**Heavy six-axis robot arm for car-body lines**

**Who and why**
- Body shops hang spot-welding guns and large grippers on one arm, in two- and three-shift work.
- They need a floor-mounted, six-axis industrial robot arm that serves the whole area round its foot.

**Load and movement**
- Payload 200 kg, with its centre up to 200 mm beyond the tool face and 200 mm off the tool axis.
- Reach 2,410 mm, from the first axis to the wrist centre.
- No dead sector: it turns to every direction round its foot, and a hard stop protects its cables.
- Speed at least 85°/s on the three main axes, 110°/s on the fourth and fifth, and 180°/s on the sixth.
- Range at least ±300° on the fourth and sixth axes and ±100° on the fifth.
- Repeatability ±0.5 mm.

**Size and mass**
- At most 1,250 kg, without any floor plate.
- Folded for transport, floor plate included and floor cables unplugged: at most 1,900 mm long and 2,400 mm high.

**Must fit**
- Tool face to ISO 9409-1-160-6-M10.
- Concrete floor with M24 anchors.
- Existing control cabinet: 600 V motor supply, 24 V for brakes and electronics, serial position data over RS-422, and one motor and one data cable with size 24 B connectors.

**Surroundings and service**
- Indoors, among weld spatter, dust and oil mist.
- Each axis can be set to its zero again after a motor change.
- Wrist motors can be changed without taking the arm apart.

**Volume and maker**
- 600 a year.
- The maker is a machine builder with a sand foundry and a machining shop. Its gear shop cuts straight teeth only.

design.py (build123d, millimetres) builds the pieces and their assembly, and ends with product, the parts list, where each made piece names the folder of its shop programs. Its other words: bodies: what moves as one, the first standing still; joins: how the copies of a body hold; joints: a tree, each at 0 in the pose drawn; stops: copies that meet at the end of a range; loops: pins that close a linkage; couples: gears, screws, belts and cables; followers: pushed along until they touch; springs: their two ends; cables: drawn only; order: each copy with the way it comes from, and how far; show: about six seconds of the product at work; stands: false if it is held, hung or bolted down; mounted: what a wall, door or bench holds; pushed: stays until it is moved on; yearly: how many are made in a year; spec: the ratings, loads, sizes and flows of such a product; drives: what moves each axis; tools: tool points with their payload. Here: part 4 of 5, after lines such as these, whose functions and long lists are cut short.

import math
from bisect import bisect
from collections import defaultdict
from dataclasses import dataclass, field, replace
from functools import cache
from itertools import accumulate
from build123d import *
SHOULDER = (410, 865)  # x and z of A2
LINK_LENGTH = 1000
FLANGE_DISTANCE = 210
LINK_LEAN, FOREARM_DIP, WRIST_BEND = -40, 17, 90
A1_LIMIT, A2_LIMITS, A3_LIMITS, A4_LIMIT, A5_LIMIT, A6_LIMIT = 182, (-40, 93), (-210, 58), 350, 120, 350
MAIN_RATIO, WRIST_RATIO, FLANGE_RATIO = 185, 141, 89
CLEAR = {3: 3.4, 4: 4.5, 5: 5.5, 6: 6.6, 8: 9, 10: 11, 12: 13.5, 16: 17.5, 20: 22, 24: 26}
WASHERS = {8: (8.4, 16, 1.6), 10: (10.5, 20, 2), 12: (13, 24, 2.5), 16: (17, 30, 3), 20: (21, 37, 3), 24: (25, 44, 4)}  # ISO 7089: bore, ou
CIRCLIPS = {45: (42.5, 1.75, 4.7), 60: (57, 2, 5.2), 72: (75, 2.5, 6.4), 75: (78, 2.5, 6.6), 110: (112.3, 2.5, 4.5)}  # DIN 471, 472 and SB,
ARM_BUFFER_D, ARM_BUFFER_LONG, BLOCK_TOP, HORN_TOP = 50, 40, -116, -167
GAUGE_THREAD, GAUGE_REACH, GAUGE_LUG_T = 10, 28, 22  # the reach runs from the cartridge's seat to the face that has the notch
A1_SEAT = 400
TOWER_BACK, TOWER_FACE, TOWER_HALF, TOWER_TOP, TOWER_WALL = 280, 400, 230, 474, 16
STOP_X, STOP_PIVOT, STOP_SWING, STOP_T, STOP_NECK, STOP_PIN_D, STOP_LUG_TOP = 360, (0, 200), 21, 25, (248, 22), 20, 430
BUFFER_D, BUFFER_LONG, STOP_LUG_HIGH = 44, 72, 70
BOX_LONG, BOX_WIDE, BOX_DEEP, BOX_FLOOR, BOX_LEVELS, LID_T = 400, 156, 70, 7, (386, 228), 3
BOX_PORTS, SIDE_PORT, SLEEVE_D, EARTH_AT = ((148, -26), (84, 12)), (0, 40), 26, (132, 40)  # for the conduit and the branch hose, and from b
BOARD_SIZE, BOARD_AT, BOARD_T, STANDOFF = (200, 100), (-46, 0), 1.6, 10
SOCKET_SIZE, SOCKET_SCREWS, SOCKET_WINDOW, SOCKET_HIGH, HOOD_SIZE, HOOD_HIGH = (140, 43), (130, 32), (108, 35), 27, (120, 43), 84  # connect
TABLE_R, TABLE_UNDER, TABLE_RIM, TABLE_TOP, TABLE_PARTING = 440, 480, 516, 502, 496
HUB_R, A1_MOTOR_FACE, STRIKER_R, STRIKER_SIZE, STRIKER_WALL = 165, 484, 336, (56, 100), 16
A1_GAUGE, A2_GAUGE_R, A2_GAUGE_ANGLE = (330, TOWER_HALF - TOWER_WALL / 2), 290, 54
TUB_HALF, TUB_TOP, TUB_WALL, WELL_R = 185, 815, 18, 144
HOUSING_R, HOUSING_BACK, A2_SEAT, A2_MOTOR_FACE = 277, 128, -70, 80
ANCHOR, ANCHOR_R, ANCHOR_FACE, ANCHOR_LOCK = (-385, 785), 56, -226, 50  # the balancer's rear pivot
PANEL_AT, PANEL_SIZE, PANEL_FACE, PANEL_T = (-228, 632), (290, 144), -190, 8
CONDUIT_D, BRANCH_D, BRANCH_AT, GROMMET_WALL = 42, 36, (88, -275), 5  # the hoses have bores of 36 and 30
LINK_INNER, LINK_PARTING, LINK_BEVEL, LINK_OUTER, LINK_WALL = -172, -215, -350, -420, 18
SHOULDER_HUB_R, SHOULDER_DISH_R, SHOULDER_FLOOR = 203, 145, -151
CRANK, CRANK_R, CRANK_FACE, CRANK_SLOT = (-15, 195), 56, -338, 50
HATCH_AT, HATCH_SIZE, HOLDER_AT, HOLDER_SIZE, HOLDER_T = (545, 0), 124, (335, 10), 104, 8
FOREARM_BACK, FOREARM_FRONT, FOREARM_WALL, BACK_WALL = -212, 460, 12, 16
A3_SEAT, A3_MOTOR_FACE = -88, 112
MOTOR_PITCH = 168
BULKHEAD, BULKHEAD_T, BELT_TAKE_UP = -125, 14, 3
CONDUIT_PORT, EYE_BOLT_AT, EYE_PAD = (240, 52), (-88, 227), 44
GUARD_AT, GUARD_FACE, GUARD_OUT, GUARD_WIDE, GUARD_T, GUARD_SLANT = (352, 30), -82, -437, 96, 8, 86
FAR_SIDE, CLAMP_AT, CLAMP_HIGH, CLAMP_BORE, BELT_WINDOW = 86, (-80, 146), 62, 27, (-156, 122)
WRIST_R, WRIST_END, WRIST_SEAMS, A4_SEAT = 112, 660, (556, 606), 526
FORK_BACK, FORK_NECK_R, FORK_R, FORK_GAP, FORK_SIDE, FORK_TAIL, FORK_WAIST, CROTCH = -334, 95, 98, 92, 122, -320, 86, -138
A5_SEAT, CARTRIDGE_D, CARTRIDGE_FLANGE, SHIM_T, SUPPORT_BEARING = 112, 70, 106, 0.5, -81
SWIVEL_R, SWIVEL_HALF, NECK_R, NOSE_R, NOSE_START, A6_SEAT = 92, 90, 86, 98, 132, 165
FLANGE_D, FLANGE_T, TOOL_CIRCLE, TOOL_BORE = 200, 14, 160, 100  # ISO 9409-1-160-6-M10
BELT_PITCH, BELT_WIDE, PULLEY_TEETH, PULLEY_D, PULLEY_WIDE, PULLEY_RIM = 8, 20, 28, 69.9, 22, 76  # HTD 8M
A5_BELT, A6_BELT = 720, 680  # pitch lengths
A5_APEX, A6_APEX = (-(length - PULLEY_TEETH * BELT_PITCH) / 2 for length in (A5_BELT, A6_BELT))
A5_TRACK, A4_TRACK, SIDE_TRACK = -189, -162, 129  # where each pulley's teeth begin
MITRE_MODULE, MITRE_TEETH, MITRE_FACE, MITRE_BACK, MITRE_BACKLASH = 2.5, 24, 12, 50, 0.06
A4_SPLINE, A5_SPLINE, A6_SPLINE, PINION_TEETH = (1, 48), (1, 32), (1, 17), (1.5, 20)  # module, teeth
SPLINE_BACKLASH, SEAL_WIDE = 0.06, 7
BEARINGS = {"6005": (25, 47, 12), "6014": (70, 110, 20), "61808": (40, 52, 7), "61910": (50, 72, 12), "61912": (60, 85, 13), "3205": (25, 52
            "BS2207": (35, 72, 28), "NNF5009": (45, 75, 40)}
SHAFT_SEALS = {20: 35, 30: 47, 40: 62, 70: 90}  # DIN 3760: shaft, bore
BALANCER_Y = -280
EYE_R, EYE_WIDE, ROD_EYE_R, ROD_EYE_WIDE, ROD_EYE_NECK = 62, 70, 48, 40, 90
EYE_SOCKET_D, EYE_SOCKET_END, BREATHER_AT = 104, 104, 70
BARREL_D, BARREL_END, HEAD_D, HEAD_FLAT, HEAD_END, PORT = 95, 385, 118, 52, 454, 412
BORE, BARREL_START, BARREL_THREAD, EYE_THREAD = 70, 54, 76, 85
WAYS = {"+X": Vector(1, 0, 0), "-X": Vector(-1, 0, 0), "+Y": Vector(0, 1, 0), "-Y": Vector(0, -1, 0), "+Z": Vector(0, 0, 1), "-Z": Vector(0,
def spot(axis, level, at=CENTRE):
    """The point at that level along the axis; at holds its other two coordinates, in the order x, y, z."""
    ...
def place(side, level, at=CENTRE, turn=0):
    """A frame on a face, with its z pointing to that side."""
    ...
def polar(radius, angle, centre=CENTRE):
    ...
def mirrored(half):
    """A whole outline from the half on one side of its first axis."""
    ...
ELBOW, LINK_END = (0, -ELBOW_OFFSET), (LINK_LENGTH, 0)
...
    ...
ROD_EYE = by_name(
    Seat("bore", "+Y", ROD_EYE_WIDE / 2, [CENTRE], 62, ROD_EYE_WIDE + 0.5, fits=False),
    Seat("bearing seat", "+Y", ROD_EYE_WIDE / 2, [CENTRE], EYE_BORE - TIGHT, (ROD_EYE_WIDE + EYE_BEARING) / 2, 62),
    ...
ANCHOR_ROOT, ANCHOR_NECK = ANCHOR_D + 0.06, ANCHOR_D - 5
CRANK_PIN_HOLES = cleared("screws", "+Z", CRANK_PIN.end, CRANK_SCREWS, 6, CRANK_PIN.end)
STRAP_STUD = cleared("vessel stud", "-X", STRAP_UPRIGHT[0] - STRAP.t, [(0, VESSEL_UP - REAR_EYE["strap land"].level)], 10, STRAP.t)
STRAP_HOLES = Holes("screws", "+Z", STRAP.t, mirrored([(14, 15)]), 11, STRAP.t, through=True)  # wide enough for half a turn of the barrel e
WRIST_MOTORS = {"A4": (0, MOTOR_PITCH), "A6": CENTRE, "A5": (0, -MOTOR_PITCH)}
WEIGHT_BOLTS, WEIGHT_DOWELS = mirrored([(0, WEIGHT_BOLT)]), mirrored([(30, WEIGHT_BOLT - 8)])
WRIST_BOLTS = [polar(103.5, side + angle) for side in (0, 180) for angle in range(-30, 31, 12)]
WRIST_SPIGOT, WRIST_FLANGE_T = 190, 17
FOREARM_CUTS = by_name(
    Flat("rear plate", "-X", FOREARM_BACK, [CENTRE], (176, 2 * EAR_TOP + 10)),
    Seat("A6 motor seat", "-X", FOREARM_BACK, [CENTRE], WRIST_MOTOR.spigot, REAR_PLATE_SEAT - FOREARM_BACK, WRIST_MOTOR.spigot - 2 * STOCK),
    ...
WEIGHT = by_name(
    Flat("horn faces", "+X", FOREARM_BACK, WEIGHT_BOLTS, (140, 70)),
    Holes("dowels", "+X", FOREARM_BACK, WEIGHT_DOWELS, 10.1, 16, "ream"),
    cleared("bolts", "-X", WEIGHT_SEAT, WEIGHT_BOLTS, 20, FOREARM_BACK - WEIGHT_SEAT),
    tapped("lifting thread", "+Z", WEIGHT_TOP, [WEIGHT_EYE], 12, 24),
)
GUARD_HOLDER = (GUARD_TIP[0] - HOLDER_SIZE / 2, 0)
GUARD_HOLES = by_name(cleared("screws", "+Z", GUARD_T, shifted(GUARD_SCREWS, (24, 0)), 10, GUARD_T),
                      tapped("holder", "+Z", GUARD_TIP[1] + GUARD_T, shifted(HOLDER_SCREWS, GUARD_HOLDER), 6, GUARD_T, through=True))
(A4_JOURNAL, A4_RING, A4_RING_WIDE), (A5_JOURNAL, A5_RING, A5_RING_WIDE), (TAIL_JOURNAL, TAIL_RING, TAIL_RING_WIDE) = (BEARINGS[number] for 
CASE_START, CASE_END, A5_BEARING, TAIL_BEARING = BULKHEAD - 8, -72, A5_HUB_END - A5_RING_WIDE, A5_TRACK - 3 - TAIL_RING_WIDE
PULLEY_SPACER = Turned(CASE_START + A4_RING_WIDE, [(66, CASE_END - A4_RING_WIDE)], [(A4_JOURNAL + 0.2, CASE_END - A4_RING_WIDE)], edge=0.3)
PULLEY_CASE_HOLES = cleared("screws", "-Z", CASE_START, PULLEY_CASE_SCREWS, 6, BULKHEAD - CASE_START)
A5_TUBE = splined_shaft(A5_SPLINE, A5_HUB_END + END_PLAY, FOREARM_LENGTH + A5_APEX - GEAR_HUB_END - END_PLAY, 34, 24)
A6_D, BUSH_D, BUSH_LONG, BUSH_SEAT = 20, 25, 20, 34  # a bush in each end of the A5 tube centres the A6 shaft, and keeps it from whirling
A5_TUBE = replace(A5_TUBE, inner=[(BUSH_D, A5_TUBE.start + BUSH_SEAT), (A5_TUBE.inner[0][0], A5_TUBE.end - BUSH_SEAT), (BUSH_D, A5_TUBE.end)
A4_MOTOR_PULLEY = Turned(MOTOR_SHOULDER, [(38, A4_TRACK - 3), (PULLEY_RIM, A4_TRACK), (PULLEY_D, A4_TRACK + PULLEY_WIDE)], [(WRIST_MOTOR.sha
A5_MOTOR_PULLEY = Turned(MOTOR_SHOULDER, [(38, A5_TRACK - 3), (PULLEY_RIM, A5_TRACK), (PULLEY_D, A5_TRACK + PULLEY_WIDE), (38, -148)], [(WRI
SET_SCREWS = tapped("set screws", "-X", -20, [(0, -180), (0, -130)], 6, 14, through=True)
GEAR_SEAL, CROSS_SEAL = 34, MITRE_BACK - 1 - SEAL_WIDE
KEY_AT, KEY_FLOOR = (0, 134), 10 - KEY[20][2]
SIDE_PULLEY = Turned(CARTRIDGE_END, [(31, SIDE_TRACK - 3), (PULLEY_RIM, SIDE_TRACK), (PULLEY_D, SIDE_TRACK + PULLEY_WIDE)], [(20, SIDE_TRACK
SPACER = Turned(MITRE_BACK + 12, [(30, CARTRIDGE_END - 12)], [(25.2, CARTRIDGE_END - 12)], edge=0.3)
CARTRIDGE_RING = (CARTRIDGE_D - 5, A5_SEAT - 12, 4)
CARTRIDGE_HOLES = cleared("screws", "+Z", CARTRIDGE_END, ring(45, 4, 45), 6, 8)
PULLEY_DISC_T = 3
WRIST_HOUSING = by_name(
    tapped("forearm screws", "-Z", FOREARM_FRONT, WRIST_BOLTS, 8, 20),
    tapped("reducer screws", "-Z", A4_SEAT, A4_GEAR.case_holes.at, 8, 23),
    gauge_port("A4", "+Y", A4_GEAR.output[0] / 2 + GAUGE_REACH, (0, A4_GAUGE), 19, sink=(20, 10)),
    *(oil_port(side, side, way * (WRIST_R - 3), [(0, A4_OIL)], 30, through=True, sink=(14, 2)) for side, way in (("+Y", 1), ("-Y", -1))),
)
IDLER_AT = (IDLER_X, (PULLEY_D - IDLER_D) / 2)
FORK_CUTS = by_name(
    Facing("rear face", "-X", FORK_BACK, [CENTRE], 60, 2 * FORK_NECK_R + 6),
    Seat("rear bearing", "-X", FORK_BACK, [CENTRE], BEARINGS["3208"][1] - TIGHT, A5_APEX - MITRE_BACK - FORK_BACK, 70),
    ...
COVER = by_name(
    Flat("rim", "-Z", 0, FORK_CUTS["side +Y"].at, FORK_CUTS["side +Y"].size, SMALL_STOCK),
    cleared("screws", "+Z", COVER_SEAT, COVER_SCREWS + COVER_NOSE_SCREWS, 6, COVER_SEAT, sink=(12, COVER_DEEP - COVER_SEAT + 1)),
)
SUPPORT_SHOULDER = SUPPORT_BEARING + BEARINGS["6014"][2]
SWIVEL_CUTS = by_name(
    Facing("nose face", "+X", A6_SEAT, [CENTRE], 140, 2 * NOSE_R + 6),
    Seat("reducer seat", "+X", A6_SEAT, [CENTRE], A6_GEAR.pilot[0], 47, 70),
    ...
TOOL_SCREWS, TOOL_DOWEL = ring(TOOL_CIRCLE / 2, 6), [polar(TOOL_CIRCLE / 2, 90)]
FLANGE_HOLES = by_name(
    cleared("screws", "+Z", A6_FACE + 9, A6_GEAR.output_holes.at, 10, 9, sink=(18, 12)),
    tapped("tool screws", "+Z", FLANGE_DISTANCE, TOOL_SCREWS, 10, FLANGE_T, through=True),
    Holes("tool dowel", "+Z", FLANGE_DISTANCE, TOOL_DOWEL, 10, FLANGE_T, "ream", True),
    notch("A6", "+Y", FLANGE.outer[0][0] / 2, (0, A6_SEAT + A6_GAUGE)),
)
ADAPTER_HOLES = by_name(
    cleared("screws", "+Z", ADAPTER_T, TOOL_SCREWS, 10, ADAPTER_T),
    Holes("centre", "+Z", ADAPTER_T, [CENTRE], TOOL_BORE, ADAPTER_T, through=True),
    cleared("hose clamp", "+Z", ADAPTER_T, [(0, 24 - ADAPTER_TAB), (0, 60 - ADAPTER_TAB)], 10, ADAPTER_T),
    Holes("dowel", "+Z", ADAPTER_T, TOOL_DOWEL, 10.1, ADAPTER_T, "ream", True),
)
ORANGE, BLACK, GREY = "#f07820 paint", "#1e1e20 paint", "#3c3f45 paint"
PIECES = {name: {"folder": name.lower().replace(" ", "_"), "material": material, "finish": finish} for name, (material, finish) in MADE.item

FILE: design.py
for name, turned in {"Rear eye": EYE_SOCKET, "Barrel": BARREL, "Cylinder head": HEAD, "Piston": PISTON, "Piston rod": PISTON_ROD, "Gauge cartridge": GAUGE_BODY,
                     "Rod eye": ROD_EYE["rod thread"], "Forearm": FOREARM_CUTS["A3 gauge"], "Wrist housing": WRIST_HOUSING["A4 gauge"], "Swivel body": SWIVEL_CUTS["A5 gauge"]}.items():
    PIECES[name]["threads"] = turned.threads()
PIECES["Column"]["threads"] = COLUMN["A1 gauge"].threads() + COLUMN["A2 gauge"].threads()


def buy(name, label, finish, material, grams=0, threads=()):
    entry = {"bought": label, "finish": finish, "material": material, "grams": round(grams), "threads": list(threads)}
    PIECES[name] = {word: value for word, value in entry.items() if value}


def stud(d, pitch, long):
    return [thread(True, d, pitch, 0, -long)]


for motor in (MAIN_MOTOR, WRIST_MOTOR):
    motor_threads = {"case": [thread(True, 23, 1, 0, -10, at) for at in motor.sockets()], "rotor": motor.centre_hole().threads()}
    for part, share in MOTOR_SHARES.items():
        buy(f"{motor.name} {part}", motor.label, {"case": "#2c2e33 paint", "stator": "copper"}.get(part, "steel"), "aluminium" if part == "case" else "steel",
            1000 * motor.kg * share, motor_threads.get(part, ()))
for gear in (MAIN_GEAR, ELBOW_GEAR, A4_GEAR, A5_GEAR, A6_GEAR):
    buy(f"{gear.name} case", gear.label, gear.finish, "steel", 1000 * gear.kg[0], [t for holes in gear.more_holes for t in holes.threads()])
    buy(f"{gear.name} output", gear.label, "steel", "steel", 1000 * gear.kg[1], [t for holes in (gear.output_holes, *gear.more_output_holes) for t in holes.threads()])
    buy(f"{gear.name} input", gear.label, "steel", "steel", threads=A5_SHAFT_END.threads() * (gear is A5_GEAR))
    buy(f"{gear.name} bearing", gear.label, "steel", "bearing steel 100Cr6")
    buy(f"{gear.name} seal", gear.label, "black rubber", "rubber FKM")
for number, (bore, outside, wide) in BEARINGS.items():
    kind = {"6": "sealed deep-groove ball", "3": "sealed double-row angular-contact ball", "B": "sealed spherical roller", "N": "sealed double-row cylindrical roller"}[number[0]]
    for part, share in (("inner", 0.35), ("outer", 0.65)):
        buy(f"Bearing {number} {part} ring", f"{kind} bearing {number}, {bore} x {outside} x {wide}", "steel", "bearing steel 100Cr6", share * 0.0042 * (outside**2 - bore**2) * wide)
for length in (2 * MOTOR_PITCH + PULLEY_TEETH * BELT_PITCH, A5_BELT, A6_BELT):
    buy(f"Belt {length}", f"toothed belt HTD {length}-8M-20", "black rubber", "rubber CR", 0.11 * length)
for part in ("hub", "wheel"):
    buy(f"Idler {part}", "belt idler HTD 8M, 22 teeth, with ball bearing on an eccentric hub", "steel", "steel", 150)
buy("Shaft bush", f"oiled sintered bronze bush {A6_D} x {BUSH_D} x {BUSH_LONG}", "bronze", "sintered bronze")
for d, bore in SHAFT_SEALS.items():
    buy(f"Shaft seal {d}", f"radial shaft seal {d} x {bore} x {SEAL_WIDE}", "black rubber", "rubber FKM")
for size, (groove, t, _) in CIRCLIPS.items():
    buy(f"Circlip {size}", f"{'internal' if groove > size else 'external'} circlip {size} x {t}", "blackened steel", "spring steel")
    PIECES[f"Circlip {size}"]["flexible"] = True
buy("Wrist buffer", "polyurethane buffer 25 x 10 with M8 stud", "#d8742a plastic", "TPU", 20, stud(8, 1.25, 12))
buy("Buffer", f"polyurethane buffer {BUFFER_D} x {BUFFER_LONG} with M16 stud", "#d8742a plastic", "TPU", 200, stud(16, 2, 24))
buy("Arm buffer", f"polyurethane buffer {ARM_BUFFER_D} x {ARM_BUFFER_LONG} with M12 stud", "black plastic", "TPU", 150, stud(12, 1.75, 22))
buy("Oil plug", "socket screw plug DIN 906 M10 x 1", ORANGE, "steel", 4, stud(10, 1, 8))
buy("Drain tube", f"extension nipple M10 x 1, {DRAIN_LONG} long", "zinc steel", "steel", threads=DRAIN_TUBE.threads())
buy("Gauge cap", f"protective cap {GAUGE_THREAD}", "black rubber", "rubber NBR", 1)
buy("Hub cap", "sealing end cap 180 x 10", ORANGE, "steel", 480)
buy("Access cap", "sealing end cap 26 x 10", BLACK, "steel", 10)
buy("Eye cap", f"sealing end cap {REAR_BORE} x 10", BLACK, "steel", 80)
buy("Standoff", "hexagon standoff M3 x 10, male and female", "brass", "brass", 2, [*stud(3, 0.5, 6), thread(False, 3, 0.5, STANDOFF, 3)])
for name, finish in (("Socket", "light grey paint"), ("Black socket", BLACK)):
    buy(name, "heavy-duty rectangular connector size 24 B, modular insert with earth contact, 690 V 40 A", finish, "aluminium", 220)
buy("Plug hood", PIECES["Socket"]["bought"], GREY, "aluminium", 380)
buy("Air coupling", "quick coupling M16 x 1.5", "brass", "brass", 70, stud(16, 1.5, 8))
buy("Round socket", "panel connector M20 x 1.5, spare for tool lines", "steel", "brass", 70, stud(20, 1.5, 8))
buy("Motor plug", "keyed round plug M23, 630 V 30 A", "blackened steel", "zinc", 90, [thread(False, 23, 1, 0, -10)])
buy("Lead clamp", f"cable clamp with rubber liner for a {CLAMP_BORE} mm bundle", "black plastic", "PA6", 140)
buy("Hose holder", "hose holder for 70 mm conduit", "black plastic", "PA6", 190)
buy("Accumulator", "diaphragm accumulator 3.5 litres, 250 bar, nitrogen at 75 bar, port M22 x 1.5, mounting stud M10", BLACK, "steel", 9000,
    [*stud(22, 1.5, 14), thread(True, 10, 1.5, VESSEL_TAIL, VESSEL_TAIL + 20)])
buy("Oil elbow", "adjustable hydraulic elbow M22 x 1.5 with side port, 400 bar", "zinc steel", "steel", 1100, [*stud(22, 1.5, 14), *(t for port in ELBOW_PORTS for t in port.threads())])
buy("Pressure gauge", "pressure gauge 63, 250 bar, M14 x 1.5", "white paint", "stainless steel 304", 200, stud(14, 1.5, 11))
buy("Fill valve", "hydraulic fill valve M14 x 1.5 with cap", "zinc steel", "steel", 90, stud(14, 1.5, 10))
buy("Breather", "breather with sintered filter M14 x 1.5", "brass", "brass", 40, stud(14, 1.5, 8))
buy("Lock ring", "slotted lock nut KM17, M85 x 2", BLACK, "steel", threads=[thread(False, EYE_THREAD, 2, 0, 16)])
for name, label, material in (("Piston seal", "polyurethane piston U-cup 70 x 60 x 7.6", "TPU"), ("Rod seal", "polyurethane rod U-cup 36 x 44 x 5.5", "TPU"),
                              ("Buffer seal", "polyurethane rod buffer seal 36 x 44 x 3.6", "TPU"), ("Wiper", "polyurethane wiper 36 x 44 x 3.6", "TPU"),
                              ("Piston guide", "split guide band 70 x 67 x 14.8", "PTFE"), ("Rod guide", "split guide band 36 x 39 x 9.8", "PTFE")):
    buy(name, label, "#2a62a8 plastic" if material == "TPU" else "#6b5a3c plastic", material)
PIECES["Piston guide"]["flexible"] = PIECES["Rod guide"]["flexible"] = True
buy("Bellows", "rod bellows 36 / 74, 55 to 335 long", "black rubber", "rubber NBR", 140)
PIECES["Bellows"]["flexible"] = True
for d in BELLOWS_CUFFS:
    buy(f"Band clamp {d}", f"stepless band clamp {d} x 10", "steel", "stainless steel 304")
    PIECES[f"Band clamp {d}"]["flexible"] = True
for hose in (SLEEVE_D, BRANCH_D, CONDUIT_D):
    buy(f"Grommet {hose}", f"push-in strain-relief grommet for {hose} mm hose", "black rubber", "rubber NBR", 0.5 * hose)
buy("Blind grommet", f"blind grommet for a {CONDUIT_HOLE} mm hole", "black rubber", "rubber NBR", 40)
buy("Earth lug", "ring terminal M8 for a 6 mm2 earth wire", "zinc steel", "copper", 6)
buy("Eye bolt", "lifting eye bolt M16", "zinc steel", "steel", 260, stud(16, 2, 27))
buy("Key", "parallel key DIN 6885 A 6 x 6 x 20", "steel", "steel", 5)
buy("End washer", "shaft end washer 8.4 x 34 x 3", "zinc steel", "steel", 20)
for name, size in (("Barrel seal", "72x3"), ("Cartridge seal", "65x3"), ("Thread seal", "21x2.5")):
    PIECES[name] = {"bought": f"ORING {size}", "material": "rubber NBR", "finish": "black rubber"}
PIECES.update({"Dowel": {"bought": "ISO2338 10x24"}, "Set screw": {"bought": "ISO4026 M6x8"}, "Long set screw": {"bought": "ISO4026 M10x30"}, "Lock nut": {"bought": "ISO7040 M10"}})
PIECES.update({"Base bolt": {"bought": "ISO4017 M24x70", "finish": "blackened steel"}, "Locating pin": {"bought": "ISO2338 20x80", "finish": "blackened steel"}})
PIECES["E-clip"] = {"bought": "DIN6799 3.2"}

# ---------------------------------------------------------------- Assembly

# The aluminium links are aged to T6, and all cap screws are tightened as class 10.9. Every screw, stud and set screw goes in with threadlocker.
# Lids, covers and the flanges of motors and reducers are bedded on liquid gasket.
PLACES, BODIES, JOINS, ORDER = defaultdict(list), defaultdict(list), [], []


def up(z):
    return Pos(0, 0, z)


def way_of(frame, sign=1):
    return [round(sign * v, 6) for v in frame.z_axis.direction]


def fit(piece, body, frame):
    """Places one copy of a piece on a body, and gives its name."""
    PLACES[piece].append(frame)
    BODIES[body].append(f"{piece}-{len(PLACES[piece])}")
    return BODIES[body][-1]

class Bench:
    """Steps of assembly: on the robot itself, or for a group that is built aside. A piece comes in along its own z, from the side that sign gives."""

    def __init__(self, name=""):
        self.name, self.steps = name, [] if name else ORDER

    def move(self, copies, frame, travel, sign=1):
        self.steps.append({"put": list(copies), "from": way_of(frame, sign), "travel": travel})

    def guide(self, *moves):
        """The last step's way is not straight: these moves lead out of it."""
        self.steps[-1] = {"put": self.steps[-1]["put"], "path": [[round(v, 4) for v in move] for move in moves]}

    def put(self, piece, body, frame, travel, sign=1, pressed=""):
        copy = fit(piece, body, frame)
        self.move([copy], frame, travel, sign)
        if pressed:
            JOINS.append([copy, pressed, "press"])
        return copy

    def lay(self, piece, body, frame, how):
        self.steps.append({"put": [copy := fit(piece, body, frame)], "in_place": how})
        return copy

    def take(self, group, frame, travel, sign=1):
        self.steps.append({"group": group.name, "steps": group.steps})
        self.move(["@" + group.name], frame, travel, sign)

    def screw(self, body, frames, d, long, kind="Screw"):
        piece = f"{kind} M{d}x{long}"
        PIECES[piece] = {"bought": f"{'ISO7380' if kind == 'Button screw' else 'ISO4762'} M{d}x{long}",
                         "finish": {"Painted screw": ORANGE, "Black screw": "blackened steel"}.get(kind, "zinc steel")}
        self.move([fit(piece, body, frame) for frame in frames], frames[0], long + 5)

    def washers(self, body, frames, d, painted=False):
        """Lays a hardened washer on each seat, and gives the seats on top of them."""
        piece = f"{'Washer' if painted or d >= 20 else 'Black washer'} M{d}"
        PIECES[piece] = {"bought": f"ISO7089 M{d}", "finish": ORANGE if painted else "blackened steel"}
        self.move([fit(piece, body, frame) for frame in frames], frames[0], 30)
        return [frame * up(WASHERS[d][2]) for frame in frames]

    def bolt(self, body, frame, holes, long, kind="Screw", washers=False):
        """A screw through each of these clearance holes."""
        frames, d = [frame * at for at in holes.places()], next(size for size, d in CLEAR.items() if d == holes.d)
        self.screw(body, self.washers(body, frames, d, kind == "Painted screw") if washers else frames, d, long, kind)

    def circlip(self, size, body, frame):
        self.put(f"Circlip {size}", body, frame, 12)

    def bearing(self, number, frame, travel, sign, inner, outer):
        rings = [fit(f"Bearing {number} inner ring", inner, frame), fit(f"Bearing {number} outer ring", outer, frame)]
        self.move(rings, frame, travel, sign)
        return rings

    def reducer(self, g, frame, case, output, shaft, travel, sign=1):
        parts = {part: fit(f"{g.name} {part}", body, frame) for part, body in (("case", case), ("output", output), ("input", shaft), ("seal", case))}
        self.move([*parts.values(), *(fit(f"{g.name} bearing", case, frame * up(z)) for z in g.bearings[1:])], frame, travel, sign)
        return parts

    def motor(self, m, frame, body, rotor):
        parts = {part: fit(f"{m.name} {part}", rotor if part == "rotor" else body, frame) for part in MOTOR_SHARES}
        self.move(parts.values(), frame, 10)
        return {**parts, "sockets": [frame * at for at in m.sockets()], "body": body}

    def plugs(self, body, frame, features):
        for port in features:
            for at in port.places() if port.name.startswith("oil") else ():
                self.put("Oil plug", body, frame * at, 12)

    def gauge(self, axis, body, frame):
        group, pin = Bench(f"{axis} gauge"), f"{axis} gauge pin"
        cartridge = group.put("Gauge cartridge", body, frame, 10)
        GAUGES[axis] = {"body": body, "frame": frame, "cartridge": cartridge, "spring": group.put("Gauge spring", body, frame * up(GAUGE_FLOOR), 20),
                        "pin": group.put("Gauge pin", pin, frame, 45), "clip": fit("E-clip", pin, frame * up(GAUGE_BODY.start - 0.6))}
        group.move([GAUGES[axis]["clip"]], frame * place("-X", 0), 10)
        self.take(group, frame, 28)
        JOINS.append([cartridge, self.put("Gauge cap", body, frame * up(GAUGE_BODY.end), 12), "press"])


def seat(rings, shaft, housing):
    JOINS.extend([ring_, part, "press"] for ring_, part in zip(rings, (shaft, housing)))


ROBOT, MOTORS, GEARS, GAUGES = Bench(), {}, {}, {}


def main_motor(axis, frame, body, bench):
    drive = Bench(f"{axis} motor")
    MOTORS[axis] = drive.motor(MAIN_MOTOR, frame, body, f"{axis} rotor")
    piece, pinion = ("A3 pinion", A3_PINION) if axis == "A3" else ("Input pinion", INPUT_PINION)
    drive.put(piece, f"{axis} rotor", frame, 70)
    drive.screw(f"{axis} rotor", [frame * up(pinion.end)], 12, pinion.end - MAIN_MOTOR.tip + 18)
    bench.take(drive, frame, 700 if axis == "A1" else 260, -1)
    bench.bolt(body, frame, MAIN_MOTOR.holes(), 35)


def hose_holder(body, frame, long):
    ROBOT.put("Holder plate", body, frame, 20)
    ROBOT.bolt(body, frame, HOLDER_PLATE["screws"], long)
    ROBOT.put("Hose holder", body, frame * up(HOLDER_T), 20)
    ROBOT.bolt(body, frame * up(HOLDER_T), HOLDER_FOOT, 16)


A1_AXIS, A2_AXIS, A3_AXIS = place("+Z", A1_SEAT), place("-Y", A2_SEAT, SHOULDER), FOREARM * place("-Y", A3_SEAT, ELBOW)
A2_OUTPUT = A2_AXIS * Rot(0, 0, 15)  # its long holes face the column's screw ways
BOXES = [place("+X", TOWER_FACE, (0, z), turn) for z, turn in zip(BOX_LEVELS, (180, 0))]  # their side ports face each other
BOX_SOCKETS, SPARE_SOCKETS = ([place("+X", TOWER_FACE, (0, z)) * place(side, way * BOX_LONG / 2, BOX_MIDDLE) for z in BOX_LEVELS] for side, way in (("+X", 1), ("-X", -1)))


def build_base():
    ROBOT.put("Floor plate", "base", FLOOR, 10)
    for at in FLOOR_PLATE["locating pins"].places():
        ROBOT.put("Locating pin", "base", at * up(-25), 30, pressed="Floor plate-1")
    ROBOT.put("Base frame", "base", FLOOR, 60)
    ROBOT.move([fit("Base bolt", "base", at) for at in ROBOT.washers("base", BASE["anchors"].places(), 24)], FLOOR, 75)
    for side in ("+Y", "-Y"):
        ROBOT.put("Buffer", "base", BASE[f"stop buffer {side}"].places()[0], 30)
        ROBOT.guide(WAYS[side] * 30, (0, 0, 120))
    ROBOT.move([fit("Trailing stop", "trailing stop", place("+X", STOP_X - STOP_T / 2, STOP_PIVOT, 90 + STOP_SWING))], FLOOR, 320)
    ROBOT.put("Locating pin", "base", BASE["stop pin"].places()[0] * up(-BASE["stop pin"].depth), 90, pressed="Base frame-1")
    ROBOT.put("Set screw", "base", place("+Z", STOP_PIVOT[1] + STOP_PIN_D / 2 + 8, BASE["stop pin lock"].at[0]), 20)
    GEARS["A1"] = ROBOT.reducer(MAIN_GEAR, A1_AXIS, "base", "column", "A1 rotor", 200)
    ROBOT.bolt("base", A1_AXIS, MAIN_GEAR.case_holes, 55)
    ROBOT.plugs("base", A1_AXIS, MAIN_GEAR.more_holes[:1])
    ROBOT.put("Drain tube", "base", A1_AXIS * LOW_DRAIN.places()[0], 62)  # it is reached with a drum cover off
    ROBOT.put("Oil plug", "base", A1_AXIS * LOW_DRAIN.places()[0] * up(DRAIN_LONG), 12)


def build_column():
    ROBOT.put("Column", "column", FLOOR, 80)
    ROBOT.bolt("column", FLOOR, COLUMN["A1 screws"], 55, "Painted screw", washers=True)
    for axis in ("A1", "A2"):
        ROBOT.gauge(axis, "column", COLUMN[f"{axis} gauge"].places()[0])
    main_motor("A1", place("-Z", A1_MOTOR_FACE, turn=180), "column", ROBOT)
    reducer = Bench("A2 reducer")
    GEARS["A2"] = reducer.reducer(MAIN_GEAR, A2_AXIS, "column", "link arm", "A2 rotor", 10)
    PLACES["Main reducer output"][-1] = A2_OUTPUT
    reducer.plugs("column", A2_AXIS, MAIN_GEAR.more_holes)
    ROBOT.take(reducer, A2_AXIS, 500)
    ROBOT.bolt("column", A2_AXIS, MAIN_GEAR.case_holes, 55)
    ROBOT.put("Anchor pin", "column", place("-Y", ANCHOR_FACE, ANCHOR), 80, pressed="Column-1")
    ROBOT.put("Long set screw", "column", place("+Z", ANCHOR[1] + ANCHOR_NECK / 2 + 30, COLUMN["anchor lock"].at[0]), 45)


def build_link_arm():
    link = Bench("link arm")
    link.put("Link arm", "link arm", LINK, 10)
    link.put("Hub cap", "link arm", LINK * place("-Y", SHOULDER_FLOOR), 70, -1, pressed="Link arm-1")
    for holes in (*A2_STOP.seats(), *A3_STOP.seats()):
        link.put("Arm buffer", "link arm", LINK * holes.places()[0], 25)
    ROBOT.take(link, A2_AXIS, 400)
    ROBOT.bolt("link arm", A2_OUTPUT, LINK_SCREWS, 160)
    ROBOT.guide((0, 240, 0))
    for at in COLUMN["screw ways"].at:
        ROBOT.put("Access cap", "column", place("+Y", A2_MOTOR_FACE, at), 15, pressed="Column-1")
    main_motor("A2", place("-Y", A2_MOTOR_FACE, SHOULDER, -90), "column", ROBOT)


def pulley_unit():
    """Both pulleys and their bearings, pressed together on the bench."""
    unit, inner = Bench("pulley unit"), Bench("A5 pulley")
    case = unit.put("Pulley case", "forearm", SHAFTS, 10)
    seat(unit.bearing("61912", SHAFTS * up(CASE_START), 20, -1, "A4 tube", "forearm"), "A4 pulley-1", case)
    unit.put("A4 pulley", "A4 tube", SHAFTS, 120, -1)
    unit.put("Pulley spacer", "A4 tube", SHAFTS, 100)
    seat(unit.bearing("61912", SHAFTS * up(PULLEY_SPACER.end), 70, 1, "A4 tube", "forearm"), "A4 pulley-1", case)
    unit.put(f"Circlip {A4_JOURNAL}", "A4 tube", SHAFTS * up(CASE_END), 55)
    inner.put("A5 pulley", "A5 tube", SHAFTS, 10)
    journal = inner.put("Pulley journal", "A5 tube", SHAFTS, 25, -1, pressed="A5 pulley-1")
    JOINS.append([inner.bearing("61910", SHAFTS * up(TAIL_BEARING), 20, -1, "A5 tube", "forearm")[0], journal, "press"])
    seat(unit.bearing("61808", SHAFTS * up(A5_BEARING), 100, -1, "A5 tube", "A4 tube"), "A5 pulley-1", "A4 pulley-1")
    unit.take(inner, SHAFTS, 100, -1)
    return unit


def build_forearm():
    arm = Bench("forearm")
    arm.put("Forearm", "forearm", FOREARM, 10)
    arm.take(pulley_unit(), SHAFTS, 200, -1)
    arm.bolt("forearm", SHAFTS, PULLEY_CASE_HOLES, 20)
    for axis, track, turn, pulley in (("A4", A4_TRACK, 90, A4_MOTOR_PULLEY), ("A5", A5_TRACK, -90, A5_MOTOR_PULLEY)):
        frame, drive = FOREARM * place("+X", 0, WRIST_MOTORS[axis]), Bench(f"{axis} motor")
        arm.lay("Belt 560", "forearm", FOREARM * place("+X", track + 1, turn=turn), "threaded")
        MOTORS[axis] = drive.motor(WRIST_MOTOR, frame * up(FOREARM_BACK), "forearm", f"{axis} rotor")
        drive.put(f"{axis} motor pulley", f"{axis} rotor", frame, 70)
        drive.put("End washer", f"{axis} rotor", frame * up(pulley.end), 10)
        drive.screw(f"{axis} rotor", [frame * up(pulley.end + 3)], 8, 25)
        arm.take(drive, frame, 100, -1)
        arm.bolt("forearm", frame * up(FOREARM_BACK), WRIST_MOTOR.holes(), 30, washers=True)
    arm.put("Bearing plate", "forearm", SHAFTS, 30, -1)
    drive = Bench("A6 motor")
    MOTORS["A6"] = drive.motor(WRIST_MOTOR, SHAFTS * up(FOREARM_BACK), "forearm", "A6 shaft")
    drive.put("A6 coupling", "A6 shaft", SHAFTS, 70)
    drive.put("A6 shaft", "A6 shaft", SHAFTS, 40)
    for at, d in zip(SET_SCREWS.at, (WRIST_MOTOR.shaft, tip_d(A6_SPLINE))):
        drive.put("Set screw", "A6 shaft", SHAFTS * place("-X", -d / 2 - 8, at), 20)
    arm.take(drive, SHAFTS, 1060, -1)
    arm.bolt("forearm", SHAFTS * up(FOREARM_BACK), WRIST_MOTOR.holes(), 30, washers=True)
    tube = Bench("A5 tube")
    tube.put("A5 tube", "A5 tube", SHAFTS, 10)
    for (_, floor), side in zip(A5_TUBE.inner, ("-Z", "+Z")):
        tube.put("Shaft bush", "A5 tube", SHAFTS * place(side, floor), 40, pressed="A5 tube-1")
    arm.take(tube, SHAFTS, 950)
    arm.put("A4 tube", "A4 tube", SHAFTS, 900)
    GEARS["A3"] = arm.reducer(ELBOW_GEAR, A3_AXIS, "forearm", "link arm", "A3 rotor", 30)
    PLACES["A3 reducer output"][-1] = LINK * place("-Y", A3_SEAT, LINK_END)
    arm.bolt("forearm", A3_AXIS, ELBOW_GEAR.case_holes, 40, "Painted screw")
    arm.plugs("forearm", A3_AXIS, ELBOW_GEAR.more_holes)
    main_motor("A3", FOREARM * place("-Y", A3_MOTOR_FACE, ELBOW), "forearm", arm)
    for at in mirrored([BELT_WINDOW]):
        arm.put("Blind grommet", "forearm", FOREARM * place("+Y", FAR_SIDE, at), 25, pressed="Forearm-1")
    arm.gauge("A3", "forearm", FOREARM * FOREARM_CUTS["A3 gauge"].places()[0])
    arm.put("Eye bolt", "forearm", FOREARM * FOREARM_CUTS["eye bolt"].places()[0], 35)
    ROBOT.take(arm, A3_AXIS, 200, -1)
    ROBOT.bolt("link arm", LINK, LINK_ARM["elbow screws"], 110, "Painted screw", washers=True)


def side_pulley(bench, body, frame):
    bench.put("Side pulley", body, frame, 40)
    bench.put("Pulley disc", body, frame * up(SIDE_PULLEY.end), 10)
    bench.screw(body, [frame * up(SIDE_PULLEY.end + PULLEY_DISC_T)], 8, 20, "Button screw")


def cross_drive(wrist, body, side, apex):
    """A cross shaft with its mitre gear, two bearings and pulley, built up in a cartridge and bolted into the fork."""
    frame, group = FORK * place(side, 0, (apex, 0)), Bench(body)
    shaft = frame * Rot(0, 0, 180 / MITRE_TEETH)
    cartridge = group.put("Bearing cartridge", "fork", frame, 10)
    first = group.bearing("6005", frame * up(MITRE_BACK), 20, -1, body, "fork")
    group.put("Shaft seal 30", "fork", frame * up(CROSS_SEAL), 15, -1, pressed=cartridge)
    group.put("Bearing spacer", body, frame, 70)
    second = group.bearing("6005", frame * up(SPACER.end), 20, 1, body, "fork")
    copy = group.put("Cross shaft", body, shaft, 110, -1)
    seat(first, copy, cartridge)
    seat(second, copy, cartridge)
    group.put("Key", body, shaft * place("+X", KEY_FLOOR, KEY_AT), 60)
    side_pulley(group, body, shaft)
    group.put("Shim", "fork", frame * up(A5_SEAT), 100, -1)
    group.lay("Cartridge seal", "fork", frame * up(CARTRIDGE_RING[1] + 2), "opened")
    wrist.take(group, frame, 120)
    wrist.bolt("fork", frame, CARTRIDGE_HOLES, 20)


def build_wrist():
    wrist, swivel, flange = Bench("wrist"), Bench("swivel body"), Bench("tool flange")
    a4_axis, a5_axis, nose = SHAFTS * up(A4_SEAT), FORK * place("-Y", A5_SEAT), SWIVEL * place("+X", 0)

    def mitre(bench, piece, number, body, frame, housing, travel, sign, join="press"):
        group = Bench(f"{body} gear")
        copy = group.put(piece, body, frame, 10)
        inner_ring, outer_ring = group.bearing(number, frame * up(MITRE_BACK), 45, 1, body, housing[0])
        JOINS.extend([[inner_ring, copy, "press"], [outer_ring, housing[1], join]])
        if body == "A5 tube":
            group.put(f"Shaft seal {A6_D}", body, frame * up(GEAR_SEAL), 15, -1, pressed=copy)
        bench.take(group, frame, travel, sign)

    swivel.put("Swivel body", "swivel", SWIVEL, 10)
    mitre(swivel, "Hollow mitre gear", "3208", "A6 input", nose, ("swivel", "Swivel body-1"), 160, 1)
    GEARS["A6"] = swivel.reducer(A6_GEAR, nose * up(A6_SEAT), "swivel", "flange", "A6 input", 140)
    swivel.bolt("swivel", nose * up(A6_SEAT), A6_GEAR.case_holes, 35)
    flange.put("Tool flange", "flange", nose, 10)
    flange.put("Dowel", "flange", nose * place("+Z", FLANGE_DISTANCE - FLANGE_T, TOOL_DOWEL[0]), 20, pressed="Tool flange-1")  # one 35 long lies loose in the box, for tools on the adapter plate
    swivel.take(flange, nose, 30)
    swivel.bolt("flange", nose, FLANGE_HOLES["screws"], 25)
    swivel.put(f"Shaft seal {CARTRIDGE_D}", "swivel", SWIVEL * place("-Y", SUPPORT_SHOULDER + SWIVEL_CUTS["seal"].depth), 45, pressed="Swivel body-1")
    _, outer_ring = swivel.bearing("6014", SWIVEL * place("+Y", SUPPORT_BEARING), 40, -1, "fork", "swivel")  # its inner ring floats on the cartridge
    JOINS.append([outer_ring, "Swivel body-1", "press"])
    swivel.circlip(110, "swivel", SWIVEL * SWIVEL_CUTS["circlip"].frame())
    swivel.gauge("A5", "swivel", SWIVEL * SWIVEL_CUTS["A5 gauge"].places()[0])
    swivel.gauge("A6", "swivel", nose * up(A6_SEAT) * A6_GAUGE_PORT.places()[0])
    swivel.plugs("swivel", SWIVEL, SWIVEL_CUTS.values())
    swivel.plugs("swivel", nose * up(A6_SEAT), A6_GEAR.more_holes)

    wrist.put("Wrist fork", "fork", FORK, 10)
    mitre(wrist, "End mitre gear", "3205", "A6 shaft", FORK * place("+X", A6_APEX), ("fork", "Wrist fork-1"), 190, -1, "glue")  # it slides in on retaining compound
    mitre(wrist, "Hollow mitre gear", "3208", "A5 tube", FORK * place("-X", A5_APEX), ("fork", "Wrist fork-1"), 80, 1)
    cross_drive(wrist, "A5 cross shaft", "+Y", A5_APEX)
    cross_drive(wrist, "A6 cross shaft", "-Y", A6_APEX)
    for way in (1, -1):
        wrist.put("Wrist buffer", "fork", FORK * FORK_CUTS[f"buffer {way}"].places()[0], 20)
    wrist.take(swivel, SHAFTS, 230)
    cross_drive(wrist, "A6 pivot shaft", "-Y", 0)
    GEARS["A5"] = wrist.reducer(A5_GEAR, a5_axis, "fork", "swivel", "A5 input", 100, -1)
    wrist.bolt("fork", a5_axis, A5_GEAR.case_holes, 20)
    PLACES["A5 reducer output"][-1] = SWIVEL * place("-Y", A5_SEAT)
    wrist.bolt("swivel", SWIVEL * place("-Y", A5_SEAT), A5_GEAR.output_holes, 80)
    wrist.plugs("swivel", SWIVEL * place("-Y", A5_SEAT), A5_GEAR.more_output_holes)
    side_pulley(wrist, "A5 input", FORK * place("+Y", 0))
    for axis, side, way, length in (("A5", "+Y", 1, A5_BELT), ("A6", "-Y", -1, A6_BELT)):
        idler = FORK * place(side, way * FORK_SIDE, IDLER_AT, -90 * way)
        wrist.move([fit("Idler hub", "fork", idler), fit("Idler wheel", f"{axis} idler", idler)], idler, 40)
        wrist.bolt("fork", idler, IDLER_HOLE, 40, "Button screw")
        wrist.lay(f"Belt {length}", "fork", FORK * place(side, way * (SIDE_TRACK + 1), turn=180), "wound")
        wrist.put("Side cover", "fork", FORK * place(side, way * FORK_SIDE), 60)
        wrist.bolt("fork", FORK * place(side, way * FORK_SIDE), COVER["screws"], 35)
    wrist.put("Wrist housing", "forearm", SHAFTS, 20, -1)
    reducer = Bench("A4 reducer")
    GEARS["A4"] = reducer.reducer(A4_GEAR, a4_axis, "forearm", "fork", "A4 tube", 10)
    reducer.put("Shaft seal 40", "fork", a4_axis * place("-Z", A4_GEAR.face + 4), 15, -1, pressed=GEARS["A4"]["output"])
    wrist.take(reducer, a4_axis, 230, -1)
    wrist.bolt("forearm", a4_axis, A4_GEAR.case_holes, 30)
    wrist.bolt("fork", a4_axis, A4_GEAR.output_holes, 160)
    wrist.gauge("A4", "forearm", SHAFTS * WRIST_HOUSING["A4 gauge"].places()[0])
    wrist.plugs("forearm", SHAFTS, WRIST_HOUSING.values())
    wrist.plugs("fork", FORK, FORK_CUTS.values())
    ROBOT.take(wrist, SHAFTS, 380)
    ROBOT.screw("forearm", ROBOT.washers("forearm", [FOREARM * place("-X", FOREARM_FRONT - WRIST_FLANGE_T, at) for at in WRIST_BOLTS], 8, True), 8, 35, "Painted screw")
    ROBOT.put("Adapter plate", "flange", nose * up(FLANGE_DISTANCE), 15)
    ROBOT.bolt("flange", nose * up(FLANGE_DISTANCE), ADAPTER_HOLES["screws"], 20, "Black screw")


def plug_in_motors():
    for axis, parts in MOTORS.items():
        ROBOT.move([fit("Motor plug", parts["body"], at) for at in parts["sockets"]], parts["sockets"][0], 14)
        if axis == "A1":  # through the window behind the connector plate
            socket = parts["sockets"][0].position
            ROBOT.guide((PANEL_AT[0] - socket.X, 0, 0), (0, 0, PANEL_AT[1] - socket.Z), (0, -2 * TUB_HALF, 0))


def build_counterweight():
    for at in WEIGHT_DOWELS:
        ROBOT.put("Dowel", "forearm", FOREARM * place("-X", FOREARM_BACK + 14, at), 20, pressed="Forearm-1")
    ROBOT.move([fit("Counterweight", "forearm", FOREARM)], SHAFTS, 260, -1)
    ROBOT.bolt("forearm", FOREARM, WEIGHT["bolts"], 130, "Black screw", washers=True)

def build_balancer():
    balancer, barrel, rod, head, eye = Bench("balancer"), Bench("barrel"), Bench("piston rod"), Bench("cylinder head"), Bench("rod eye")
    anchor, crank = place("-Y", BALANCER_Y, ANCHOR), LINK * place("-Y", BALANCER_Y, CRANK)
    elbow, strap = BALANCER * place("+X", HEAD_FLAT, (0, PORT)), BALANCER * place("+X", EYE_R - 2, (0, 30), 90)
    balancer.put("Rear eye", "cylinder", BALANCER, 10)
    seat(balancer.bearing("NNF5009", anchor * up(-REAR_BEARING / 2), 80, 1, "column", "cylinder"), "Anchor pin-1", "Rear eye-1")
    balancer.circlip(REAR_BORE, "cylinder", BALANCER * REAR_EYE["circlip"].frame())
    balancer.put("Breather", "cylinder", BALANCER * REAR_EYE["breather"].places()[0], 15)
    barrel.put("Barrel", "cylinder", BALANCER, 10)
    barrel.put("Lock ring", "cylinder", BALANCER * up(EYE_SOCKET_END), 70, -1)
    balancer.take(barrel, BALANCER, 60)
    head.put("Cylinder head", "cylinder", BALANCER, 10)
    for piece, (_, start, wide) in (("Rod guide", ROD_GUIDE), ("Buffer seal", BUFFER_SEAL), ("Rod seal", ROD_SEAL)):
        head.lay(piece, "cylinder", BALANCER * place("-Z", start + wide), "opened")
    head.lay("Wiper", "cylinder", BALANCER * up(WIPER[1]), "opened")
    rod.put("Piston rod", "rod", ROD, 10)
    rod.take(head, BALANCER, 360, -1)  # from the piston's end, so that no seal passes the tommy hole
    rod.lay("Thread seal", "rod", ROD * up(PISTON.end - 2), "opened")
    rod.put("Piston", "rod", ROD, 55, -1)
    rod.lay("Piston guide", "rod", ROD * up(PISTON_GUIDE[1]), "opened")
    rod.lay("Piston seal", "rod", ROD * up(PISTON_SEAL[1]), "opened")
    rod.lay("Barrel seal", "cylinder", BALANCER * up(BARREL_END - 2), "opened")
    balancer.take(rod, BALANCER, 290)
    JOINS.append([balancer.put("Bellows", "cylinder", BALANCER * up(HEAD_END), 180), "Cylinder head-1", "press"])
    head_clamp, rod_clamp = (f"Band clamp {d}" for d in BELLOWS_CUFFS)
    JOINS.append([balancer.lay(head_clamp, "cylinder", BALANCER * up(HEAD_END), "opened"), "Bellows-1", "clamp"])
    balancer.lay(rod_clamp, "rod", ROD * up(-ROD_EYE_NECK), "opened")
    eye.put("Rod eye", "rod", ROD, 10)
    _, outer_ring = eye.bearing("BS2207", crank * up(-EYE_BEARING / 2), 60, 1, "link arm", "rod")  # its inner ring floats on the crank pin
    JOINS.append([outer_ring, "Rod eye-1", "press"])
    eye.circlip(EYE_BORE, "rod", ROD * ROD_EYE["circlip"].frame())
    for side in ("-Y", "+Y"):
        eye.put("Crank spacer", "link arm", LINK * place(side, BALANCER_Y, CRANK), 20)
    balancer.put("Oil elbow", "cylinder", elbow, 20)
    balancer.put("Accumulator", "cylinder", elbow * ELBOW_PORTS[0].places()[0], 20)
    balancer.put("Fill valve", "cylinder", elbow * ELBOW_PORTS[1].places()[0], 20)
    balancer.put("Pressure gauge", "cylinder", BALANCER * HEAD_PORTS["gauge port"].places()[0], 20)
    balancer.move([fit("Vessel guard", "cylinder", strap)], BALANCER, 400, -1)
    balancer.screw("cylinder", balancer.washers("cylinder", [strap * at for at in STRAP_HOLES.places()], 8), 8, 20)
    balancer.put("Lock nut", "cylinder", strap * STRAP_STUD.places()[0], 20)
    ROBOT.take(balancer, anchor, 200)
    ROBOT.take(eye, BALANCER, 400)  # the rod is screwed into it by its tommy hole, with the bellows drawn back
    ROBOT.put("Set screw", "rod", ROD * ROD_EYE["set screw"].places()[0], 20)
    ROBOT.put("Crank pin", "link arm", LINK * place("-Y", CRANK_FACE, CRANK), 130)
    ROBOT.bolt("link arm", LINK * place("-Y", CRANK_FACE, CRANK), CRANK_PIN_HOLES, 16, "Painted screw")
    ROBOT.circlip(JOURNAL_D, "column", anchor * up(REAR_BEARING / 2))
    ROBOT.put("Eye cap", "cylinder", anchor * up(REAR_EYE["outer face"].level), 20, pressed="Rear eye-1")


def build_fittings():
    for box, socket, spare, piece in zip(BOXES, BOX_SOCKETS, SPARE_SOCKETS, ("Socket", "Black socket")):
        ROBOT.put("Connector box", "base", box, 100)
        ROBOT.bolt("base", box, BOX["screws"], 20)
        for name, at in (("Socket", socket), (piece, spare)):
            ROBOT.put(name, "base", at, 20)
            ROBOT.bolt("base", at, SOCKET_HOLES, 12)
        ROBOT.put("Plug hood", "base", socket * up(SOCKET_HIGH), 20)
    for hose, at in zip((CONDUIT_D, BRANCH_D), BOX_PORTS):
        ROBOT.put(f"Grommet {hose}", "base", BOXES[1] * place("+Z", BOX_FLOOR, at), 90, pressed="Connector box-2")
    ROBOT.put(f"Grommet {SLEEVE_D}", "base", BOXES[1] * place("-Y", BOX_WIDE / 2 - 8, SIDE_PORT), 30, pressed="Connector box-2")
    earth = BOXES[1] * BOX["earth"].places()[0]
    ROBOT.put("Earth lug", "base", earth, 80)
    ROBOT.screw("base", [earth * up(2)], 8, 20)
    board = BOXES[0] * place("+Z", BOX_FLOOR + STANDOFF, BOARD_AT)
    ROBOT.move([fit("Standoff", "base", BOXES[0] * at) for at in BOX["standoffs"].places()], board, 80)
    ROBOT.put("Resolver board", "base", board, 70)
    ROBOT.screw("base", [board * at for at in BOARD_HOLES.places()], 3, 6)
    for box in BOXES:
        ROBOT.put("Box lid", "base", box * up(BOX_DEEP), 20)
        ROBOT.bolt("base", box * up(BOX_DEEP), LID_HOLES, 12, "Button screw")
    for frame, side in zip(DRUM_PLACES, ("-Y", "+Y")):
        ROBOT.move([fit("Drum cover", "base", frame)], place(side, 0), 500)
        for pair in (DRUM_HOLES[:2], DRUM_HOLES[2:]):
            ROBOT.screw("base", [frame * at for at in pair], 6, 12, "Button screw")
    panel, hatch = place("-Y", PANEL_FACE, PANEL_AT), LINK * place("-Y", LINK_OUTER, HATCH_AT)
    ROBOT.put("Connector plate", "column", panel, 20)
    ROBOT.bolt("column", panel, PANEL["screws"], 20)
    ROBOT.put("Socket", "column", panel * place("+Z", PANEL_T, PANEL_SOCKET, 90), 20)
    ROBOT.bolt("column", panel * place("+Z", PANEL_T, PANEL_SOCKET, 90), SOCKET_HOLES, 10)
    for piece, holes in (("Air coupling", "couplings"), ("Round socket", "round sockets")):
        ROBOT.move([fit(piece, "column", panel * at) for at in PANEL[holes].places()], panel, 20)
    for hose, at in ((SLEEVE_D, place("+Y", TUB_HALF - taper(A2_LEAD_PORT[1] - TABLE_TOP - 20), A2_LEAD_PORT)), (BRANCH_D, BRANCH_PORT),
                     (BRANCH_D, COLUMN["branch hole"].places()[0]), (CONDUIT_D, Location(Plane(DUCT_MOUTH, z_dir=DUCT_WAY)))):
        ROBOT.put(f"Grommet {hose}", "column", at, 25, pressed="Column-1")
    for side, level in (("-Y", GUARD_FACE), ("+Y", FAR_SIDE)):
        ROBOT.put(f"Grommet {CONDUIT_D}", "forearm", FOREARM * place(side, level, CONDUIT_PORT), 25, pressed="Forearm-1")
    ROBOT.put("Lead clamp", "forearm", FOREARM * place("+Y", FAR_SIDE, CLAMP_AT), 20)
    ROBOT.bolt("forearm", FOREARM * place("+Y", FAR_SIDE, CLAMP_AT), HOLDER_FOOT, 20)
    ROBOT.put("Hatch", "link arm", hatch, 20)
    ROBOT.bolt("link arm", hatch, HATCH_HOLES, 12, "Black screw")
    hose_holder("link arm", LINK * place("-Y", LINK_OUTER, HOLDER_AT), 20)
    bracket = FOREARM * place("-Y", GUARD_FACE, GUARD_AT, 180 + FOREARM_DIP) * Pos(-GUARD_HOLES["screws"].at[0][0], 0, 0)
    ROBOT.put("Hose bracket", "forearm", bracket, 400)
    ROBOT.bolt("forearm", bracket, GUARD_HOLES["screws"], 25, "Black screw")
    hose_holder("forearm", bracket * place("+Z", GUARD_HOLES["holder"].level, GUARD_HOLDER), 16)


for stage in (build_base, build_column, build_link_arm, build_forearm, build_wrist, plug_in_motors, build_counterweight, build_balancer, build_fittings):
    stage()

# ---------------------------------------------------------------- Motion and cables


def where(frame):
    return list((ON_PLATE * frame).position)


def hinge(name, on, moves, frame, side, limits=None):
    return {"name": name, "type": "hinge", "on": on, "moves": moves, "at": where(frame), "axis": way_of(frame * place(side, 0)), **({"range": list(limits)} if limits else {})}


def spindle(body, on, frame, side):
    return hinge(body, on, body, frame, side)


def geared(axis, follows, ratio):
    return {"follows": follows, "drive": axis, "ratio": ratio, "between": [GEARS[axis]["input"], GEARS[axis]["output"]], "unit": True}


def driven(axis, motor_torque, ratio, efficiency, **more):
    rated = round(motor_torque * ratio * efficiency, -1)
    return {"joint": axis, "by": [MOTORS[axis]["stator"], MOTORS[axis]["rotor"]], "rated": rated, "peak": 2.5 * rated, "speed": 3000 * 6 // ratio, "brake": True, **more}


JOINTS = [
    hinge("A1", "base", "column", A1_AXIS, "+Z", (-A1_LIMIT, A1_LIMIT)),
    hinge("A2", "column", "link arm", LINK * Pos(0, A2_SEAT, 0), "+Y", [limit - LINK_LEAN for limit in A2_LIMITS]),
    hinge("A3", "link arm", "forearm", LINK * Pos(LINK_LENGTH, A3_SEAT, 0), "+Y", [limit - ELBOW_BEND for limit in A3_LIMITS]),
    hinge("A4", "forearm", "fork", FOREARM * Pos(A4_SEAT, 0, 0), "+X", (-A4_LIMIT, A4_LIMIT)),
    hinge("A5", "fork", "swivel", FORK, "+Y", (-A5_LIMIT - WRIST_BEND, A5_LIMIT - WRIST_BEND)),
    hinge("A6", "swivel", "flange", SWIVEL * Pos(A6_SEAT, 0, 0), "+X", (-A6_LIMIT, A6_LIMIT)),
    spindle("A1 rotor", "column", up(A1_MOTOR_FACE), "+Z"),
    spindle("A2 rotor", "column", LINK * Pos(0, A2_MOTOR_FACE, 0), "+Y"),
    spindle("A3 rotor", "forearm", LINK * Pos(LINK_LENGTH, A3_MOTOR_FACE, 0), "+Y"),
    *(spindle(f"{axis} rotor", "forearm", FOREARM * Pos(spot("X", FOREARM_BACK, WRIST_MOTORS[axis])), "+X") for axis in ("A4", "A5")),
    spindle("A4 tube", "forearm", FOREARM * Pos(BULKHEAD, 0, 0), "+X"),
    spindle("A5 tube", "fork", FORK * Pos(A5_APEX - MITRE_BACK, 0, 0), "+X"),
    spindle("A5 cross shaft", "fork", FORK * Pos(A5_APEX, FORK_GAP, 0), "+Y"),
    spindle("A5 input", "fork", FORK * Pos(0, FORK_GAP, 0), "+Y"),
    spindle("A6 shaft", "fork", FORK * Pos(A6_APEX + MITRE_BACK, 0, 0), "+X"),
    spindle("A6 cross shaft", "fork", FORK * Pos(A6_APEX, -FORK_GAP, 0), "+Y"),
    spindle("A6 pivot shaft", "swivel", FORK * Pos(0, -FORK_GAP, 0), "+Y"),
    spindle("A6 input", "swivel", SWIVEL * Pos(MITRE_BACK, 0, 0), "+X"),
    *(spindle(f"{axis} idler", "fork", FORK * Pos(spot("Y", way * (SIDE_TRACK + PULLEY_WIDE / 2), IDLER_AT)), "+Y") for axis, way in (("A5", 1), ("A6", -1))),
    hinge("balancer swing", "column", "cylinder", Pos(ANCHOR_POINT), "+Y", (-26, 1)),
    {"name": "balancer stroke", "type": "slide", "on": "cylinder", "moves": "rod", "at": where(BALANCER * up(PORT)), "axis": list(BALANCER_WAY),
     "range": [EYE_SOCKET.start - BALANCER_SPAN - PISTON.start, HEAD.start - BALANCER_SPAN - PISTON_FACE]},
    hinge("trailing stop", "base", "trailing stop", Pos(spot("X", STOP_X, STOP_PIVOT)), "-X", (0, 2 * STOP_SWING)),
]
STOPS = [{"joint": joint["name"], "at": end, "between": [mover, other]} for joint, mover, others in (
    (JOINTS[-2], "Piston-1", ("Rear eye-1", "Cylinder head-1")), (JOINTS[-1], "Trailing stop-1", ("Buffer-1", "Buffer-2"))) for end, other in zip(joint["range"], others)]
SPRINGS = [{"copy": "Bellows-1", "from": ["cylinder", where(BALANCER * up(HEAD_END))], "to": ["rod", where(ROD * up(-ROD_EYE_NECK))]}]
NOTCHED = {"A1": "Base frame-1", "A2": "Link arm-1", "A3": "Link arm-1", "A4": GEARS["A4"]["output"], "A5": GEARS["A5"]["case"], "A6": "Tool flange-1"}
REFERENCES = {"A2": 90 + A2_STOP.angle - A2_GAUGE_ANGLE - LINK_LEAN, "A3": -ELBOW_BEND}
for axis, gauge in GAUGES.items():
    name, frame = f"{axis} gauge pin", gauge["frame"]
    JOINTS.append({"name": name, "type": "slide", "on": gauge["body"], "moves": name, "at": where(frame), "axis": way_of(frame, -1), "range": [0, GAUGE_STROKE],
                   **({"after": {axis: REFERENCES[axis]}} if axis in REFERENCES else {})})
    STOPS += [{"joint": name, "at": 0, "between": [gauge["clip"], gauge["cartridge"]]}, {"joint": name, "at": GAUGE_STROKE, "between": [gauge["pin"], NOTCHED[axis]]}]
    SPRINGS.append({"copy": gauge["spring"], "from": [gauge["body"], where(frame * up(GAUGE_FLOOR))], "to": [name, where(frame * up(GAUGE_HEAD))]})
COUPLES = [
    geared("A1", "A1 rotor", -MAIN_RATIO - 1), geared("A2", "A2 rotor", -MAIN_RATIO), geared("A3", "A3 rotor", MAIN_RATIO),
    geared("A4", "A4 tube", -WRIST_RATIO), geared("A5", "A5 input", -WRIST_RATIO), geared("A6", "A6 input", -FLANGE_RATIO),
    {"follows": "A4 rotor", "drive": "A4 tube", "between": ["A4 motor pulley-1", "A4 pulley-1"], "belt": "Belt 560-1"},
    {"follows": "A5 cross shaft", "drive": "A5 input", "between": ["Side pulley-1", "Side pulley-4"], "belt": f"Belt {A5_BELT}-1"},
    {"follows": "A5 tube", "drive": "A5 cross shaft", "ratio": 1, "between": ["Hollow mitre gear-2", "Cross shaft-1"]},
    {"follows": "A5 rotor", "drive": "A5 tube", "between": ["A5 motor pulley-1", "A5 pulley-1"], "belt": "Belt 560-2"},
    {"follows": "A6 pivot shaft", "drive": "A6 input", "ratio": 1, "between": ["Cross shaft-3", "Hollow mitre gear-1"]},
    {"follows": "A6 cross shaft", "drive": "A6 pivot shaft", "between": ["Side pulley-2", "Side pulley-3"], "belt": f"Belt {A6_BELT}-1"},
    {"follows": "A6 shaft", "drive": "A6 cross shaft", "ratio": 1, "between": ["End mitre gear-1", "Cross shaft-2"]},
    {"follows": "A5 idler", "drive": "A5 input", "between": ["Idler wheel-1", "Side pulley-4"], "belt": f"Belt {A5_BELT}-1"},
    {"follows": "A6 idler", "drive": "A6 cross shaft", "between": ["Idler wheel-2", "Side pulley-2"], "belt": f"Belt {A6_BELT}-1"},
]
FRAMES = {"base": FLOOR, "column": FLOOR, "link arm": LINK, "forearm": FOREARM}


def via(body, point, way, frame=None):
    """A point of a cable's way and its direction there, in the body's own frame or another."""
    frame = ON_PLATE * (frame or FRAMES[body])
    at = (frame * Pos(point)).position
    return [body, [round(v, 1) for v in at], [round(v, 3) for v in ((frame * Pos(Vector(point) + Vector(way))).position - at).normalized()]]


def around(body, radius, angle, z, turning=1, rise=0):
    return via(body, (*polar(radius, angle), z), (*polar(turning, angle + 90), rise))


def cable(d, *points):
    return {"d": d, "finish": "black rubber", "through": list(points)}


def into_plug(axis, k):
    return via(MOTORS[axis]["body"], (0, 0, MOTOR_PLUG[-1][1]), (0, 0, -1), MOTORS[axis]["sockets"][k])
